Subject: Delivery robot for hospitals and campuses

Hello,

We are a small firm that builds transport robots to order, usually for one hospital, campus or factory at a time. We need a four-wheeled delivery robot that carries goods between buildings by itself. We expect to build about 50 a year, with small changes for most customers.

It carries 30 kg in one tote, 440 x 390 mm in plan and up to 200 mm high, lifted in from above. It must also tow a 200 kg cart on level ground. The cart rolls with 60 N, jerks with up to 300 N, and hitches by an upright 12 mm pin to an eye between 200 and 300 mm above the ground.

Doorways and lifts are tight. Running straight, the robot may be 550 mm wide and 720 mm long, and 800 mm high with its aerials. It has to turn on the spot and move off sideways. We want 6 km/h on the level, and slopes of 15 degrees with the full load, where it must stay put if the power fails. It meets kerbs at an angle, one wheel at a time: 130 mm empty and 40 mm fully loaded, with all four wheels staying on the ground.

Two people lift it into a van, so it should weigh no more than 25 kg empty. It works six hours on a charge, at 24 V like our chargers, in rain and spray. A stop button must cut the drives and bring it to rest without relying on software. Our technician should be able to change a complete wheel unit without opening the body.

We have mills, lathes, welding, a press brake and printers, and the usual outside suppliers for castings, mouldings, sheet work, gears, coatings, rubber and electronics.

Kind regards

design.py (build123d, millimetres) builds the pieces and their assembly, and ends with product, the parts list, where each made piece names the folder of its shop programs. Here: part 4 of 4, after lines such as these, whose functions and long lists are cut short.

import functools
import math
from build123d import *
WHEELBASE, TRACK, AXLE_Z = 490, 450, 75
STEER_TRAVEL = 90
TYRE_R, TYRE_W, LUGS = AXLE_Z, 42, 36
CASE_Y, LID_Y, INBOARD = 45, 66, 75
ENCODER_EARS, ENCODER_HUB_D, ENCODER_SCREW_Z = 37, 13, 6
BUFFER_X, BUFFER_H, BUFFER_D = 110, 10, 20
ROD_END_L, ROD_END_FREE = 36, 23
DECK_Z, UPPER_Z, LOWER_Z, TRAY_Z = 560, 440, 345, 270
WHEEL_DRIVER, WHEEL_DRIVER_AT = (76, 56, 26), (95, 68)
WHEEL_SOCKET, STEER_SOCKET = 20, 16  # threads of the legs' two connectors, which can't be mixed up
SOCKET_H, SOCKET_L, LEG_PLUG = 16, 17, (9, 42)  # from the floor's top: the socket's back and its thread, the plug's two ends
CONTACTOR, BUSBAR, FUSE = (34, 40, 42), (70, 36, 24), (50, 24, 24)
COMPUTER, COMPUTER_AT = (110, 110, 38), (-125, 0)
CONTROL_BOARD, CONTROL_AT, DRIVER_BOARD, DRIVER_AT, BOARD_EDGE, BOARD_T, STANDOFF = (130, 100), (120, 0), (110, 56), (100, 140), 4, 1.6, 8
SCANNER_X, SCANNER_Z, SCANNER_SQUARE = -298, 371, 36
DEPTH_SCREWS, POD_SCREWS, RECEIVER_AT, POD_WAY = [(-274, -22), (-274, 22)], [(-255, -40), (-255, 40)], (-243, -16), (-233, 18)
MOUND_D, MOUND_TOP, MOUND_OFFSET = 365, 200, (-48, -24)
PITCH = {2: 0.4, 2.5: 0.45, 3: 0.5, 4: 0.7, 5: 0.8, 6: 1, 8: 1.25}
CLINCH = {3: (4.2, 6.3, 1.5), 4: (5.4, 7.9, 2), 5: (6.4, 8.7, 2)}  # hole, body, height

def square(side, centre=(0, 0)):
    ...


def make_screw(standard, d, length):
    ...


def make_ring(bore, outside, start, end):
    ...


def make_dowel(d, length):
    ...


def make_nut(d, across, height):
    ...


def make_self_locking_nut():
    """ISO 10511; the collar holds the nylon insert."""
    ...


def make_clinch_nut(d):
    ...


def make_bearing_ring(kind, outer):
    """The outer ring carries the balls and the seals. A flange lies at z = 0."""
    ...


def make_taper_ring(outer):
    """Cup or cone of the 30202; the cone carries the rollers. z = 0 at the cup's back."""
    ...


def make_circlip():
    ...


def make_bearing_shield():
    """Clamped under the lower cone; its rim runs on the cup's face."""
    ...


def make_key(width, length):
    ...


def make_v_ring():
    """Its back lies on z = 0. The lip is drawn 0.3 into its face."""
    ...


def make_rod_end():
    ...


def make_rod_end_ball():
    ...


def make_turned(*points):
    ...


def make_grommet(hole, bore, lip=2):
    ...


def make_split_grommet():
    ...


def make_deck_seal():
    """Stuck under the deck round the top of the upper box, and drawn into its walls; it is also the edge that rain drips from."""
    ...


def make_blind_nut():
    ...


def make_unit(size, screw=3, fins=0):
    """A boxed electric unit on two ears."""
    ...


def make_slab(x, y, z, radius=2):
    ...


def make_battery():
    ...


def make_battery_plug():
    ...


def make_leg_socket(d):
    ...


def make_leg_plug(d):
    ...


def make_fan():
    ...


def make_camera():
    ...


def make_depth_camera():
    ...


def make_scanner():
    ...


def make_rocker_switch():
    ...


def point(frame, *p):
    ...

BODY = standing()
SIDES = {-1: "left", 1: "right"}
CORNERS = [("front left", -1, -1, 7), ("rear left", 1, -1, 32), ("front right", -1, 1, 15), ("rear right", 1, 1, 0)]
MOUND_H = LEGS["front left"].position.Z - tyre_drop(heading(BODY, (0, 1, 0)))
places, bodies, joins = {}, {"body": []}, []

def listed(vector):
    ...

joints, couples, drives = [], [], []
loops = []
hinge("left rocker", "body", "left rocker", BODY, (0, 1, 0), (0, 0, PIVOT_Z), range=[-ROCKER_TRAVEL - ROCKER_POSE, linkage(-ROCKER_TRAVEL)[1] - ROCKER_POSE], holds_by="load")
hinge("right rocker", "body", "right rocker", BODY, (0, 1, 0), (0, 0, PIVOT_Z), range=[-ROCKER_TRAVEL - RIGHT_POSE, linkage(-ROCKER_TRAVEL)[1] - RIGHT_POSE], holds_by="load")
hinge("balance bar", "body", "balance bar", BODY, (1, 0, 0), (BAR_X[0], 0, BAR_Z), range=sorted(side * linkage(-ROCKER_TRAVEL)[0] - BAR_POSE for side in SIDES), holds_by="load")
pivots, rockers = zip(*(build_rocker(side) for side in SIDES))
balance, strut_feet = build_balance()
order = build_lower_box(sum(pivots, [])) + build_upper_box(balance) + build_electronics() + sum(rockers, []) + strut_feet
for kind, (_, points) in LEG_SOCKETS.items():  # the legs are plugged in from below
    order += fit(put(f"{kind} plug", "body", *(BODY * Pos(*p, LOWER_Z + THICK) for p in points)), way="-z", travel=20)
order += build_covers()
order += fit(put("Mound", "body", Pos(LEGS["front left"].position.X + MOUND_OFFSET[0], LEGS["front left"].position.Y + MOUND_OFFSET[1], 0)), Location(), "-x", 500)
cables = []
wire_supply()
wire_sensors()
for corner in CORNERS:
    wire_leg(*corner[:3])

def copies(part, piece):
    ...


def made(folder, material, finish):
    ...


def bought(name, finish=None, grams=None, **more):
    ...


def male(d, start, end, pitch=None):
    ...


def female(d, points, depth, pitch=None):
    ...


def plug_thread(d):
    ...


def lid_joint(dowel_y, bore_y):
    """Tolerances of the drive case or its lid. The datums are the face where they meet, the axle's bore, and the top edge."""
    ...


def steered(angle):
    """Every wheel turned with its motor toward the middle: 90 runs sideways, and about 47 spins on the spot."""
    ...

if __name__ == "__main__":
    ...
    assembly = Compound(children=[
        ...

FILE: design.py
        *copies(make_v_ring(), "V-ring"),  # V-ring
        *copies(make_bearing_shield(), "Bearing shield"),  # Bearing shield
        *copies(make_circlip(), "Circlip"),  # Circlip
        *copies(make_key(4, 12), "Key 4x4x12"),  # Key 4x4x12
        *copies(make_key(3, 8), "Key 3x3x8"),  # Key 3x3x8
        *copies(make_rod_end(), "Rod end"),  # Rod end
        *copies(make_rod_end_ball(), "Rod end ball"),  # Rod end ball
        *copies(make_turned((0, -BUFFER_H), (BUFFER_D / 2, -BUFFER_H, 1), (BUFFER_D / 2, 0), (2.5, 0), (2.5, 8, 0.4), (0, 8)), "Buffer"),  # Buffer
        *copies(make_battery(), "Battery"),  # Battery
        *copies(make_battery_plug(), "Battery plug"),  # Battery plug
        *copies(make_slab(56, 100, 8), "Battery pad"),  # Battery pad
        *copies(make_unit(WHEEL_DRIVER, fins=5), "Wheel driver"),  # Wheel driver
        *copies(make_unit(CONTACTOR), "Contactor"),  # Contactor
        *copies(make_unit(BUSBAR), "Terminal block"),  # Terminal block
        *copies(make_unit(FUSE), "Fuse holder"),  # Fuse holder
        *copies(make_unit(COMPUTER, 4, 9), "Computer"),  # Computer
        *copies(make_fan(), "Fan"),  # Fan
        *copies(make_turned((0, -9), (4, -9, 0.5), (4, 0), (11, 0), (11, 10, 3), (0, 10)), "Lamp"),  # Lamp
        *copies(make_camera(), "Camera"),  # Camera
        *copies(make_depth_camera(), "Depth camera"),  # Depth camera
        *copies(make_scanner(), "Laser scanner"),  # Laser scanner
        *copies(make_slab(25, 25, 8), "Satellite receiver"),  # Satellite receiver
        *copies(make_turned((0, -8), (3, -8, 0.5), (3, 0), (6, 0), (6, 22), (5, 26), (3.5, 88, 1.5), (0, 88)), "Aerial"),  # Aerial
        *copies(make_turned((0, -38), (10.4, -38), (10.4, -12), (11, -12), (11, 0), (14.5, 0), (14.5, 6), (9, 6), (9, 12), (18, 12), (18, 21, 4), (0, 21)), "Stop button"),  # Stop button
        *copies(make_ring(22, 29, 0, 5), "Stop button nut"),  # Stop button nut
        *copies(make_rocker_switch(), "Main switch"),  # Main switch
        *copies(make_turned((0, -13), (3.25, -13), (3.25, -8), (4, -8), (4, 0), (5, 0), (5, 2), (2.8, 2), (2.8, -7), (0, -7)), "Charging socket"),  # Charging socket
        *copies(make_grommet(18, 13), "Grommet 18"),  # Grommet 18
        *copies(make_split_grommet(), "Split grommet"),  # Split grommet
        *copies(make_deck_seal(), "Deck seal"),  # Deck seal
        *copies(make_leg_socket(WHEEL_SOCKET), "Wheel socket"),  # Wheel socket
        *copies(make_leg_plug(WHEEL_SOCKET), "Wheel plug"),  # Wheel plug
        *copies(make_leg_socket(STEER_SOCKET), "Steering socket"),  # Steering socket
        *copies(make_leg_plug(STEER_SOCKET), "Steering plug"),  # Steering plug
        *copies(make_nut(WHEEL_SOCKET, 24, 5), "Lock nut M20"),  # Lock nut M20
        *copies(make_nut(STEER_SOCKET, 19, 5), "Lock nut M16"),  # Lock nut M16
        *copies(make_bearing_ring("688", True), "Bearing 688 outer ring"),  # Bearing 688 outer ring
        *copies(make_bearing_ring("688", False), "Bearing 688 inner ring"),  # Bearing 688 inner ring
        *copies(make_bearing_ring("608", True), "Bearing 608 outer ring"),  # Bearing 608 outer ring
        *copies(make_bearing_ring("608", False), "Bearing 608 inner ring"),  # Bearing 608 inner ring
        *copies(make_bearing_ring("6901", True), "Bearing 6901 outer ring"),  # Bearing 6901 outer ring
        *copies(make_bearing_ring("6901", False), "Bearing 6901 inner ring"),  # Bearing 6901 inner ring
        *copies(make_bearing_ring("6001", True), "Bearing 6001 outer ring"),  # Bearing 6001 outer ring
        *copies(make_bearing_ring("6001", False), "Bearing 6001 inner ring"),  # Bearing 6001 inner ring
        *copies(make_bearing_ring("6004", True), "Bearing 6004 outer ring"),  # Bearing 6004 outer ring
        *copies(make_bearing_ring("6004", False), "Bearing 6004 inner ring"),  # Bearing 6004 inner ring
        *copies(make_taper_ring(True), "Bearing 30202 outer ring"),  # Bearing 30202 outer ring
        *copies(make_taper_ring(False), "Bearing 30202 inner ring"),  # Bearing 30202 inner ring
        *copies(make_bearing_ring("F698", True), "Bearing F698 outer ring"),  # Bearing F698 outer ring
        *copies(make_bearing_ring("F698", False), "Bearing F698 inner ring"),  # Bearing F698 inner ring
        *copies(make_bearing_ring("F6902", True), "Bearing F6902 outer ring"),  # Bearing F6902 outer ring
        *copies(make_bearing_ring("F6902", False), "Bearing F6902 inner ring"),  # Bearing F6902 inner ring
        *copies(make_screw("ISO4762", 2, 5), "Cap screw M2x5"),  # Cap screw M2x5
        *copies(make_screw("ISO4762", 2, 6), "Cap screw M2x6"),  # Cap screw M2x6
        *copies(make_screw("ISO4762", 2.5, 8), "Cap screw M2.5x8"),  # Cap screw M2.5x8
        *copies(make_screw("ISO4762", 3, 6), "Cap screw M3x6"),  # Cap screw M3x6
        *copies(make_screw("ISO4762", 3, 12), "Cap screw M3x12"),  # Cap screw M3x12
        *copies(make_screw("ISO4762", 3, 14), "Cap screw M3x14"),  # Cap screw M3x14
        *copies(make_screw("ISO4762", 4, 8), "Cap screw M4x8"),  # Cap screw M4x8
        *copies(make_screw("ISO4762", 4, 12), "Cap screw M4x12"),  # Cap screw M4x12
        *copies(make_screw("ISO4762", 4, 14), "Cap screw M4x14"),  # Cap screw M4x14
        *copies(make_screw("ISO4762", 5, 10), "Cap screw M5x10"),  # Cap screw M5x10
        *copies(make_screw("ISO4762", 5, 20), "Cap screw M5x20"),  # Cap screw M5x20
        *copies(make_screw("ISO4762", 6, 12), "Cap screw M6x12"),  # Cap screw M6x12
        *copies(make_screw("ISO4762", 6, 20), "Cap screw M6x20"),  # Cap screw M6x20
        *copies(make_screw("ISO4762", 6, 35), "Cap screw M6x35"),  # Cap screw M6x35
        *copies(make_screw("ISO4762", 8, 16), "Cap screw M8x16"),  # Cap screw M8x16
        *copies(make_screw("ISO7380", 3, 6), "Button screw M3x6"),  # Button screw M3x6
        *copies(make_screw("ISO7380", 3, 8), "Button screw M3x8"),  # Button screw M3x8
        *copies(make_screw("ISO7380", 4, 8), "Button screw M4x8"),  # Button screw M4x8
        *copies(make_screw("ISO7380", 4, 10), "Button screw M4x10"),  # Button screw M4x10
        *copies(make_screw("ISO7380", 5, 10), "Button screw M5x10"),  # Button screw M5x10
        *copies(make_screw("ISO4026", 3, 3), "Set screw M3x3"),  # Set screw M3x3
        *copies(make_screw("ISO4026", 3, 5), "Set screw M3x5"),  # Set screw M3x5
        *copies(make_screw("ISO4026", 3, 6), "Set screw M3x6"),  # Set screw M3x6
        *copies(make_dowel(2, 12), "Dowel 2x12"),  # Dowel 2x12
        *copies(make_dowel(2, 16), "Dowel 2x16"),  # Dowel 2x16
        *copies(make_dowel(3, 10), "Dowel 3x10"),  # Dowel 3x10
        *copies(make_dowel(4, 10), "Dowel 4x10"),  # Dowel 4x10
        *copies(make_dowel(5, 16), "Dowel 5x16"),  # Dowel 5x16
        *copies(make_dowel(5, 20), "Dowel 5x20"),  # Dowel 5x20
        *copies(make_dowel(6, 16), "Dowel 6x16"),  # Dowel 6x16
        *copies(make_clinch_nut(3), "Clinch nut M3"),  # Clinch nut M3
        *copies(make_clinch_nut(4), "Clinch nut M4"),  # Clinch nut M4
        *copies(make_clinch_nut(5), "Clinch nut M5"),  # Clinch nut M5
        *copies(make_blind_nut(), "Blind nut M5"),  # Blind nut M5
        *copies(make_ring(3, 4, -4, 0), "Insert M3"),  # Insert M3
        *copies(make_ring(4, 5, -6, 0), "Insert M4"),  # Insert M4
        *copies(make_ring(6, 7, -8, 0), "Insert M6"),  # Insert M6
        *copies(make_ring(3, CLINCH[3][0], 0, STANDOFF), "Standoff"),  # Standoff
        *copies(make_nut(6, 10, 3), "Thin nut M6"),  # Thin nut M6
        *copies(make_nut(8, 13, 4), "Thin nut M8x1"),  # Thin nut M8x1
        *copies(make_self_locking_nut(), "Self-locking nut M10x1"),  # Self-locking nut M10x1
        *copies(make_ring(6.4, 12, 0, 1.6), "Washer 6.4x12"),  # Washer 6.4x12
        *copies(make_ring(5.3, 15, 0, 1.2), "Washer 5.3x15"),  # Washer 5.3x15
        *copies(make_ring(6.4, 18, 0, 1.6), "Washer 6.4x18"),  # Washer 6.4x18
        *copies(make_ring(8.4, 24, 0, 2), "Washer 8.4x24"),  # Washer 8.4x24
        *copies(make_turned((0, 0), (MOUND_D / 2, 0), (MOUND_D / 2, 8, 2), (MOUND_TOP / 2, MOUND_H, 5), (0, MOUND_H)), "Mound"),  # Mound
    ])

    ALUMINIUM, SHEET = "aluminium 6061-T6", "aluminium 5052-H32"
    WHITE, BLUE, BLUE_PANE, BRIGHT = "#e9e9e4 paint", "#1b46a0 paint", "#1f4585 plastic", "aluminium"
    GEARMOTOR = "brushless gear motor 60 mm, 24 V 120 W, Hall sensors, 10:1, with spring-applied brake 0.3 Nm 24 V and locking plug"
    RUN = 400
    HUB_THREAD = {"male": False, "d": 3, "pitch": PITCH[3], "from": [0, 2.6, ENCODER_SCREW_Z], "to": [0, ENCODER_HUB_D / 2, ENCODER_SCREW_Z]}
    ENCODER, ROD_END = "optical encoder 1000 lines, 5 V", "rod end M6, male"
    TAPER_BEARING = "tapered roller bearing 30202, 15 x 35 x 11.75"
    product = {
        "name": "Mighty delivery robot",
        "yearly": 50,
        "pieces": {
            "Side shell left": made("side_shell_left", "ASA", WHITE),
            "Side shell right": made("side_shell_right", "ASA", WHITE),
            "Nose cover": made("nose_cover", "PA12", WHITE),
            "Nose hatch": made("nose_hatch", "PA12", WHITE),
            "Tail cover": made("tail_cover", "PA12", WHITE),
            "Tail corner left": made("tail_corner_left", "PA12", WHITE),
            "Tail corner right": made("tail_corner_right", "PA12", WHITE),
            "Window left": made("window_left", "resin", BLUE_PANE),
            "Window right": made("window_right", "resin", BLUE_PANE),
            "Front cap left": made("front_cap_left", "PA12", WHITE),
            "Front cap right": made("front_cap_right", "PA12", WHITE),
            "Side cap": made("side_cap", "PA12", WHITE),
            "Shell mount": made("shell_mount", "PA12", "white plastic"),
            "Scanner hood": made("scanner_hood", "PA12", WHITE),
            "Camera pod": made("camera_pod", "PA12", WHITE),
            "Steering cover": made("steering_cover", "PA12", BLUE),
            "Deck": made("deck", SHEET, BRIGHT),
            "Load stop": made("load_stop", SHEET, BRIGHT),
            "Upper box": made("upper_box", SHEET, BRIGHT),
            "Front panel": made("front_panel", SHEET, BRIGHT),
            "Rear panel": made("rear_panel", SHEET, BRIGHT),
            "Lower box": made("lower_box", SHEET, BRIGHT),
            "Battery tray": made("battery_tray", SHEET, BRIGHT),
            "Scanner bracket": made("scanner_bracket", SHEET, BRIGHT),
            "Pivot tie": made("pivot_tie", SHEET, BRIGHT),
            "Tow plate": made("tow_plate", SHEET, BRIGHT),
            "Pivot housing": made("pivot_housing", ALUMINIUM, BRIGHT),
            "Pivot spacer": made("pivot_spacer", ALUMINIUM, BRIGHT),
            "Buffer seat": made("buffer_seat", ALUMINIUM, BRIGHT),
            "Rocker beam": made("rocker_beam", ALUMINIUM, BRIGHT),
            "Balance bar": made("balance_bar", ALUMINIUM, BRIGHT),
            "Bar pivot": made("bar_pivot", ALUMINIUM, BRIGHT),
            "Strut": made("strut", ALUMINIUM, BRIGHT),
            "Leg plate": made("leg_plate", ALUMINIUM, BRIGHT),
            "Steering base": made("steering_base", ALUMINIUM, BRIGHT),
            "Pinion block": made("pinion_block", ALUMINIUM, BRIGHT),
            "Swivel plate": made("swivel_plate", ALUMINIUM, BRIGHT),
            "Drive case": made("drive_case", ALUMINIUM, BRIGHT),
            "Drive lid": made("drive_lid", ALUMINIUM, BRIGHT),
            "Axle housing": made("axle_housing", ALUMINIUM, BRIGHT),
            "Axle sleeve": made("axle_sleeve", ALUMINIUM, BRIGHT),
            "Hub disc": made("hub_disc", ALUMINIUM, BRIGHT),
            "Inner rim": made("inner_rim", ALUMINIUM, BRIGHT),
            "Motor base": made("motor_base", ALUMINIUM, BRIGHT),
            "Motor cover": made("motor_cover", ALUMINIUM, BRIGHT),
            "Motor rotor": made("motor_rotor", ALUMINIUM, BRIGHT),
            "Friction lining": made("friction_lining", "phenolic laminate", "brown plastic"),
            "Motor stator": made("motor_stator", "phosphor bronze", "bronze"),
            "Motor shaft": made("motor_shaft", "stainless steel 303", "stainless steel"),
            "Lay shaft": made("lay_shaft", "alloy steel 42CrMo4", "nickel"),
            "Steering shaft": made("steering_shaft", "alloy steel 42CrMo4", "nickel"),
            "Axle": made("axle", "alloy steel 42CrMo4", "nickel"),
            "Pivot shaft": made("pivot_shaft", "alloy steel 42CrMo4", "nickel"),
            "Steering pinion": made("steering_pinion", "steel C45", "blackened steel"),
            "Drive pinion": made("drive_pinion", "steel C45", "blackened steel"),
            "Axle gear": made("axle_gear", "steel C45", "blackened steel"),
            "Steering gear": made("steering_gear", "acetal (POM)", "white plastic"),
            "Control board": made("control_board", "FR4", "green plastic"),
            "Steering driver board": made("steering_driver_board", "FR4", "green plastic"),
            "Tyre": bought("semi-pneumatic block-tread tyre 150 x 42", "#6b6558 rubber", 260, material="rubber NR"),
            "Gearhead": bought(GEARMOTOR, "black paint", 280),
            "Drive motor": bought(GEARMOTOR, "aluminium", 480),
            "Wheel brake": bought(GEARMOTOR, "aluminium", 80),
            "Gearhead shaft": bought(GEARMOTOR, "steel", 23),
            "Bevel gear": bought("straight bevel gear, hardened teeth, module 1, 32 teeth, bore 10 with keyway", "blackened steel", material="steel C45"),
            "Bevel pinion": bought("straight bevel gear, hardened teeth, module 1, 16 teeth, bore 6 with pin hole", "blackened steel", material="steel C45"),
            "Piezo ring": bought("two-phase piezoceramic ring 58 x 44 x 0.5, 130 V", "silver", 4),
            "Motor socket": bought("sealed latching four-pin socket IP67 on a flexible lead, 250 V 3 A", "white plastic", 2),
            "Disc spring": bought("disc spring DIN 2093 C 20, 20 x 10.2 x 0.5, free height 1.15", "steel", material="spring steel"),
            "Encoder": bought(ENCODER, "black plastic", 10),
            "Encoder hub": bought(ENCODER, "aluminium", 3, threads=[HUB_THREAD]),
            "Home sensor": bought("inductive proximity switch, 4 mm barrel, range 1 mm, NPN, 24 V", "stainless steel", 3),
            "V-ring": bought("V-ring seal VA-16", "black rubber", material="rubber NBR"),
            "Bearing shield": bought("sealing ring for a 30202 bearing, Nilos type AV", "zinc steel", material="steel DC01"),
            "Circlip": bought("internal circlip DIN 472, 35 x 1.5", "blackened steel", material="spring steel", flexible=True),
            "Key 4x4x12": bought("parallel key DIN 6885 A 4x4x12", "steel", material="steel C45"),
            "Key 3x3x8": bought("parallel key DIN 6885 A 3x3x8", "steel", material="steel C45"),
            "Rod end": bought(ROD_END, "zinc steel", 14, threads=male(6, 10, ROD_END_L)),
            "Rod end ball": bought(ROD_END, "chrome", 5),
            "Buffer": bought("rubber buffer 20 x 10 with M5 stud", "black rubber", 8, threads=male(5, 0, 8)),
            "Battery": bought("lithium-ion battery pack 25.2 V 18 Ah 60 A, with protection circuit and thermistor", "#27408b plastic", 2200),
            "Battery plug": bought("keyed battery plug, 60 A", "black plastic", 18),
            "Battery pad": bought("self-adhesive foam pad 56 x 100 x 8", "black foam", material="foam"),
            "Wheel driver": bought("brushless motor driver 24 V, 8 A, 25 A peak, CAN, with brake output and a 24 V hardware enable input", "black paint", 90),
            "Contactor": bought("DC contactor 80 A, coil 24 V 3 W", "black plastic", 90),
            "Terminal block": bought("two-pole distribution block 80 A with blade fuses, 4 x 15 A and 4 x 5 A", "grey plastic", 70),
            "Fuse holder": bought("fuse holder with one 50 A and two 5 A fuses and a plug-in diode 6 A", "black plastic", 35),
            "Computer": bought("navigation computer with radio and tilt sensor, 12 V 15 W", "dark grey paint", 350),
            "Fan": bought("fan 40 x 10, 12 V 1 W", "black plastic", 15),
            "Lamp": bought("panel-mount LED lamp 12 V 1 W", "white plastic", 10, threads=male(8, 0, -9, 1)),
            "Camera": bought("sealed USB camera 32 x 32 with lens, IP65, 5 V 1 W", "black plastic", 20),
            "Depth camera": bought("USB stereo depth camera, IP65, 5 V 2 W", "black plastic", 70, threads=female(3, [(0, y) for _, y in DEPTH_SCREWS], 6)),
            "Laser scanner": bought("360 degree laser scanner, 5 V 2 W", "black plastic", 105, threads=female(3, square(SCANNER_SQUARE), -6)),
            "Satellite receiver": bought("USB satellite receiver with patch aerial, 5 V 0.3 W", "black plastic", 15),
            "Aerial": bought("rod aerial 2.4 GHz on an M6 foot, lead with a straight MMCX plug of 3.5 mm", "black plastic", 15, threads=male(6, 0, -8)),
            "Stop button": bought("latching emergency stop switch, 22 mm, sealed front and back, two break contacts 24 V 3 A", "red plastic", 35, threads=male(22, 0, -12, 1)),
            "Stop button nut": bought("ring nut M22x1", "black plastic", 2, threads=female(22, [(0, 0)], 5, 1)),
            "Main switch": bought("SWITCH rocker"),
            "Charging socket": bought("JACK 5.5x2.1"),
            "Grommet 18": bought("rubber grommet 18 / 13", "black rubber", material="rubber EPDM"),
            "Split grommet": bought("split rubber grommet for a slot 18 x 9, bore 6.5", "black rubber", material="rubber EPDM"),
            "Deck seal": bought("self-adhesive rubber sealing strip 2.5 x 6", "black rubber", material="rubber EPDM"),
            "Wheel socket": bought("sealed panel socket M20, keyed, 3 x 25 A and 8 x 2 A", "black plastic", 14, threads=male(WHEEL_SOCKET, 0, -SOCKET_L, 1)),

            "Wheel plug": bought("sealed cable plug M20, keyed, 3 x 25 A and 8 x 2 A", "black plastic", 16, threads=plug_thread(WHEEL_SOCKET)),
            "Steering socket": bought("sealed panel socket M16, keyed, 12 x 3 A 250 V", "black plastic", 9, threads=male(STEER_SOCKET, 0, -SOCKET_L, 1)),
            "Steering plug": bought("sealed cable plug M16, keyed, 12 x 3 A 250 V", "black plastic", 11, threads=plug_thread(STEER_SOCKET)),
            "Lock nut M20": bought("lock nut M20x1", "black plastic", 2, threads=female(WHEEL_SOCKET, [(0, 0)], 5, 1)),
            "Lock nut M16": bought("lock nut M16x1", "black plastic", 1, threads=female(STEER_SOCKET, [(0, 0)], 5, 1)),
            "Bearing 688 outer ring": bought("BEARING 688"),
            "Bearing 688 inner ring": bought("BEARING 688"),
            "Bearing 608 outer ring": bought("BEARING 608"),
            "Bearing 608 inner ring": bought("BEARING 608"),
            "Bearing 6901 outer ring": bought("BEARING 6901"),
            "Bearing 6901 inner ring": bought("BEARING 6901"),
            "Bearing 6001 outer ring": bought("BEARING 6001"),
            "Bearing 6001 inner ring": bought("BEARING 6001"),
            "Bearing 6004 outer ring": bought("BEARING 6004"),
            "Bearing 6004 inner ring": bought("BEARING 6004"),
            "Bearing 30202 outer ring": bought(TAPER_BEARING, "steel", 22, material="bearing steel 100Cr6"),
            "Bearing 30202 inner ring": bought(TAPER_BEARING, "steel", 33, material="bearing steel 100Cr6"),
            "Bearing F698 outer ring": bought("flanged ball bearing F698-2RS, 8 x 19 x 6", "steel", material="bearing steel 100Cr6"),
            "Bearing F698 inner ring": bought("flanged ball bearing F698-2RS, 8 x 19 x 6", "steel", material="bearing steel 100Cr6"),
            "Bearing F6902 outer ring": bought("flanged ball bearing F6902-2RS, 15 x 28 x 7", "steel", material="bearing steel 100Cr6"),
            "Bearing F6902 inner ring": bought("flanged ball bearing F6902-2RS, 15 x 28 x 7", "steel", material="bearing steel 100Cr6"),
            "Cap screw M2x5": bought("ISO4762 M2x5", "stainless steel"),
            "Cap screw M2x6": bought("ISO4762 M2x6", "stainless steel"),
            "Cap screw M2.5x8": bought("ISO4762 M2.5x8", "stainless steel"),
            "Cap screw M3x6": bought("ISO4762 M3x6", "stainless steel"),
            "Cap screw M3x12": bought("ISO4762 M3x12", "stainless steel"),
            "Cap screw M3x14": bought("ISO4762 M3x14", "stainless steel"),
            "Cap screw M4x8": bought("ISO4762 M4x8", "stainless steel"),
            "Cap screw M4x12": bought("ISO4762 M4x12", "stainless steel"),
            "Cap screw M4x14": bought("ISO4762 M4x14", "stainless steel"),
            "Cap screw M5x10": bought("ISO4762 M5x10", "stainless steel"),
            "Cap screw M5x20": bought("ISO4762 M5x20", "stainless steel"),
            "Cap screw M6x12": bought("ISO4762 M6x12", "stainless steel"),
            "Cap screw M6x20": bought("ISO4762 M6x20", "stainless steel"),
            "Cap screw M6x35": bought("ISO4762 M6x35", "stainless steel"),
            "Cap screw M8x16": bought("ISO4762 M8x16", "stainless steel"),
            "Button screw M3x6": bought("ISO7380 M3x6", "stainless steel"),
            "Button screw M3x8": bought("ISO7380 M3x8", "stainless steel"),
            "Button screw M4x8": bought("ISO7380 M4x8", "stainless steel"),
            "Button screw M4x10": bought("ISO7380 M4x10", "stainless steel"),
            "Button screw M5x10": bought("ISO7380 M5x10", "stainless steel"),
            "Set screw M3x3": bought("ISO4026 M3x3", "stainless steel"),
            "Set screw M3x5": bought("ISO4026 M3x5", "stainless steel"),
            "Set screw M3x6": bought("ISO4026 M3x6", "stainless steel"),
            "Dowel 2x12": bought("ISO2338 2x12"),
            "Dowel 2x16": bought("ISO2338 2x16"),
            "Dowel 3x10": bought("ISO2338 3x10"),
            "Dowel 4x10": bought("ISO2338 4x10"),
            "Dowel 5x16": bought("ISO2338 5x16"),
            "Dowel 5x20": bought("ISO2338 5x20"),
            "Dowel 6x16": bought("ISO2338 6x16"),
            "Clinch nut M3": bought("CLINCH M3"),
            "Clinch nut M4": bought("CLINCH M4"),
            "Clinch nut M5": bought("CLINCH M5"),
            "Blind nut M5": bought("self-clinching blind nut M5", "zinc steel", material="mild steel S235", threads=[{"male": False, "d": 5, "pitch": PITCH[5], "from": [0, 0, -1.3], "to": [0, 0, 8.5]}]),
            "Insert M3": bought("INSERT M3x4"),
            "Insert M4": bought("INSERT M4x6"),
            "Insert M6": bought("INSERT M6x8"),
            "Standoff": bought("STANDOFF M3x8"),
            "Thin nut M6": bought("ISO4035 M6"),
            "Thin nut M8x1": bought("ISO4035 M8x1"),
            "Self-locking nut M10x1": bought("ISO10511 M10x1"),
            "Washer 6.4x12": bought("ISO7089 M6"),
            "Washer 5.3x15": bought("large washer ISO 7093, size 5", "stainless steel", material="stainless steel 304"),
            "Washer 6.4x18": bought("large washer ISO 7093, size 6", "stainless steel", material="stainless steel 304"),
            "Washer 8.4x24": bought("large washer ISO 7093, size 8", "stainless steel", material="stainless steel 304"),
            "Mound": bought("hard foam demonstration mound", "#b9ab8a paint", 300, prop=True),
        },
        "bodies": bodies,
        "joins": joins,
        "joints": joints,
        "loops": loops,
        "couples": couples,
        "drives": drives,
        "stops": [{"joint": f"{hand} rocker", "at": joints[k]["range"][0], "between": [f"Rocker beam-{k + 1}", f"Buffer-{k + 1}"]} for k, hand in enumerate(SIDES.values())],
        "tolerances": {"Drive case": lid_joint(LID_Y - 3, CASE_Y + 3), "Drive lid": lid_joint(LID_Y + 3, LID_Y + 3)},
        "rolls": {"along": [-1, 0, 0], "wheels": [[f"{corner[0]} wheel", f"Tyre-{k + 1}"] for k, corner in enumerate(CORNERS)][1:]},
        "tools": [{"on": "Deck-1", "at": listed(point(BODY, 0, 0, DECK_Z)), "payload_kg": 30}],
        "carries": [{"on": ["Deck-1"], "newtons": 300}],
        "cables": cables,
        "order": order,
        "show": [{"light": True, "seconds": 0.4}, {"move": {"roll": RUN, "front left wheel": math.degrees(RUN / TYRE_R)}, "seconds": 2},
                 {"move": steered(STEER_TRAVEL), "seconds": 1.2}, {"move": steered(math.degrees(math.atan2(WHEELBASE, TRACK))), "seconds": 0.9}, {"move": steered(0), "seconds": 0.9}],
        "spec": {"grams": 25000, "volts": 24, "run_hours": 6, "loads": [{"on": "Tow plate-1", "newtons": 300, "way": [1, 0, 0]}]},  # the jerk of a 200 kg cart, which rolls with 60 N
    }
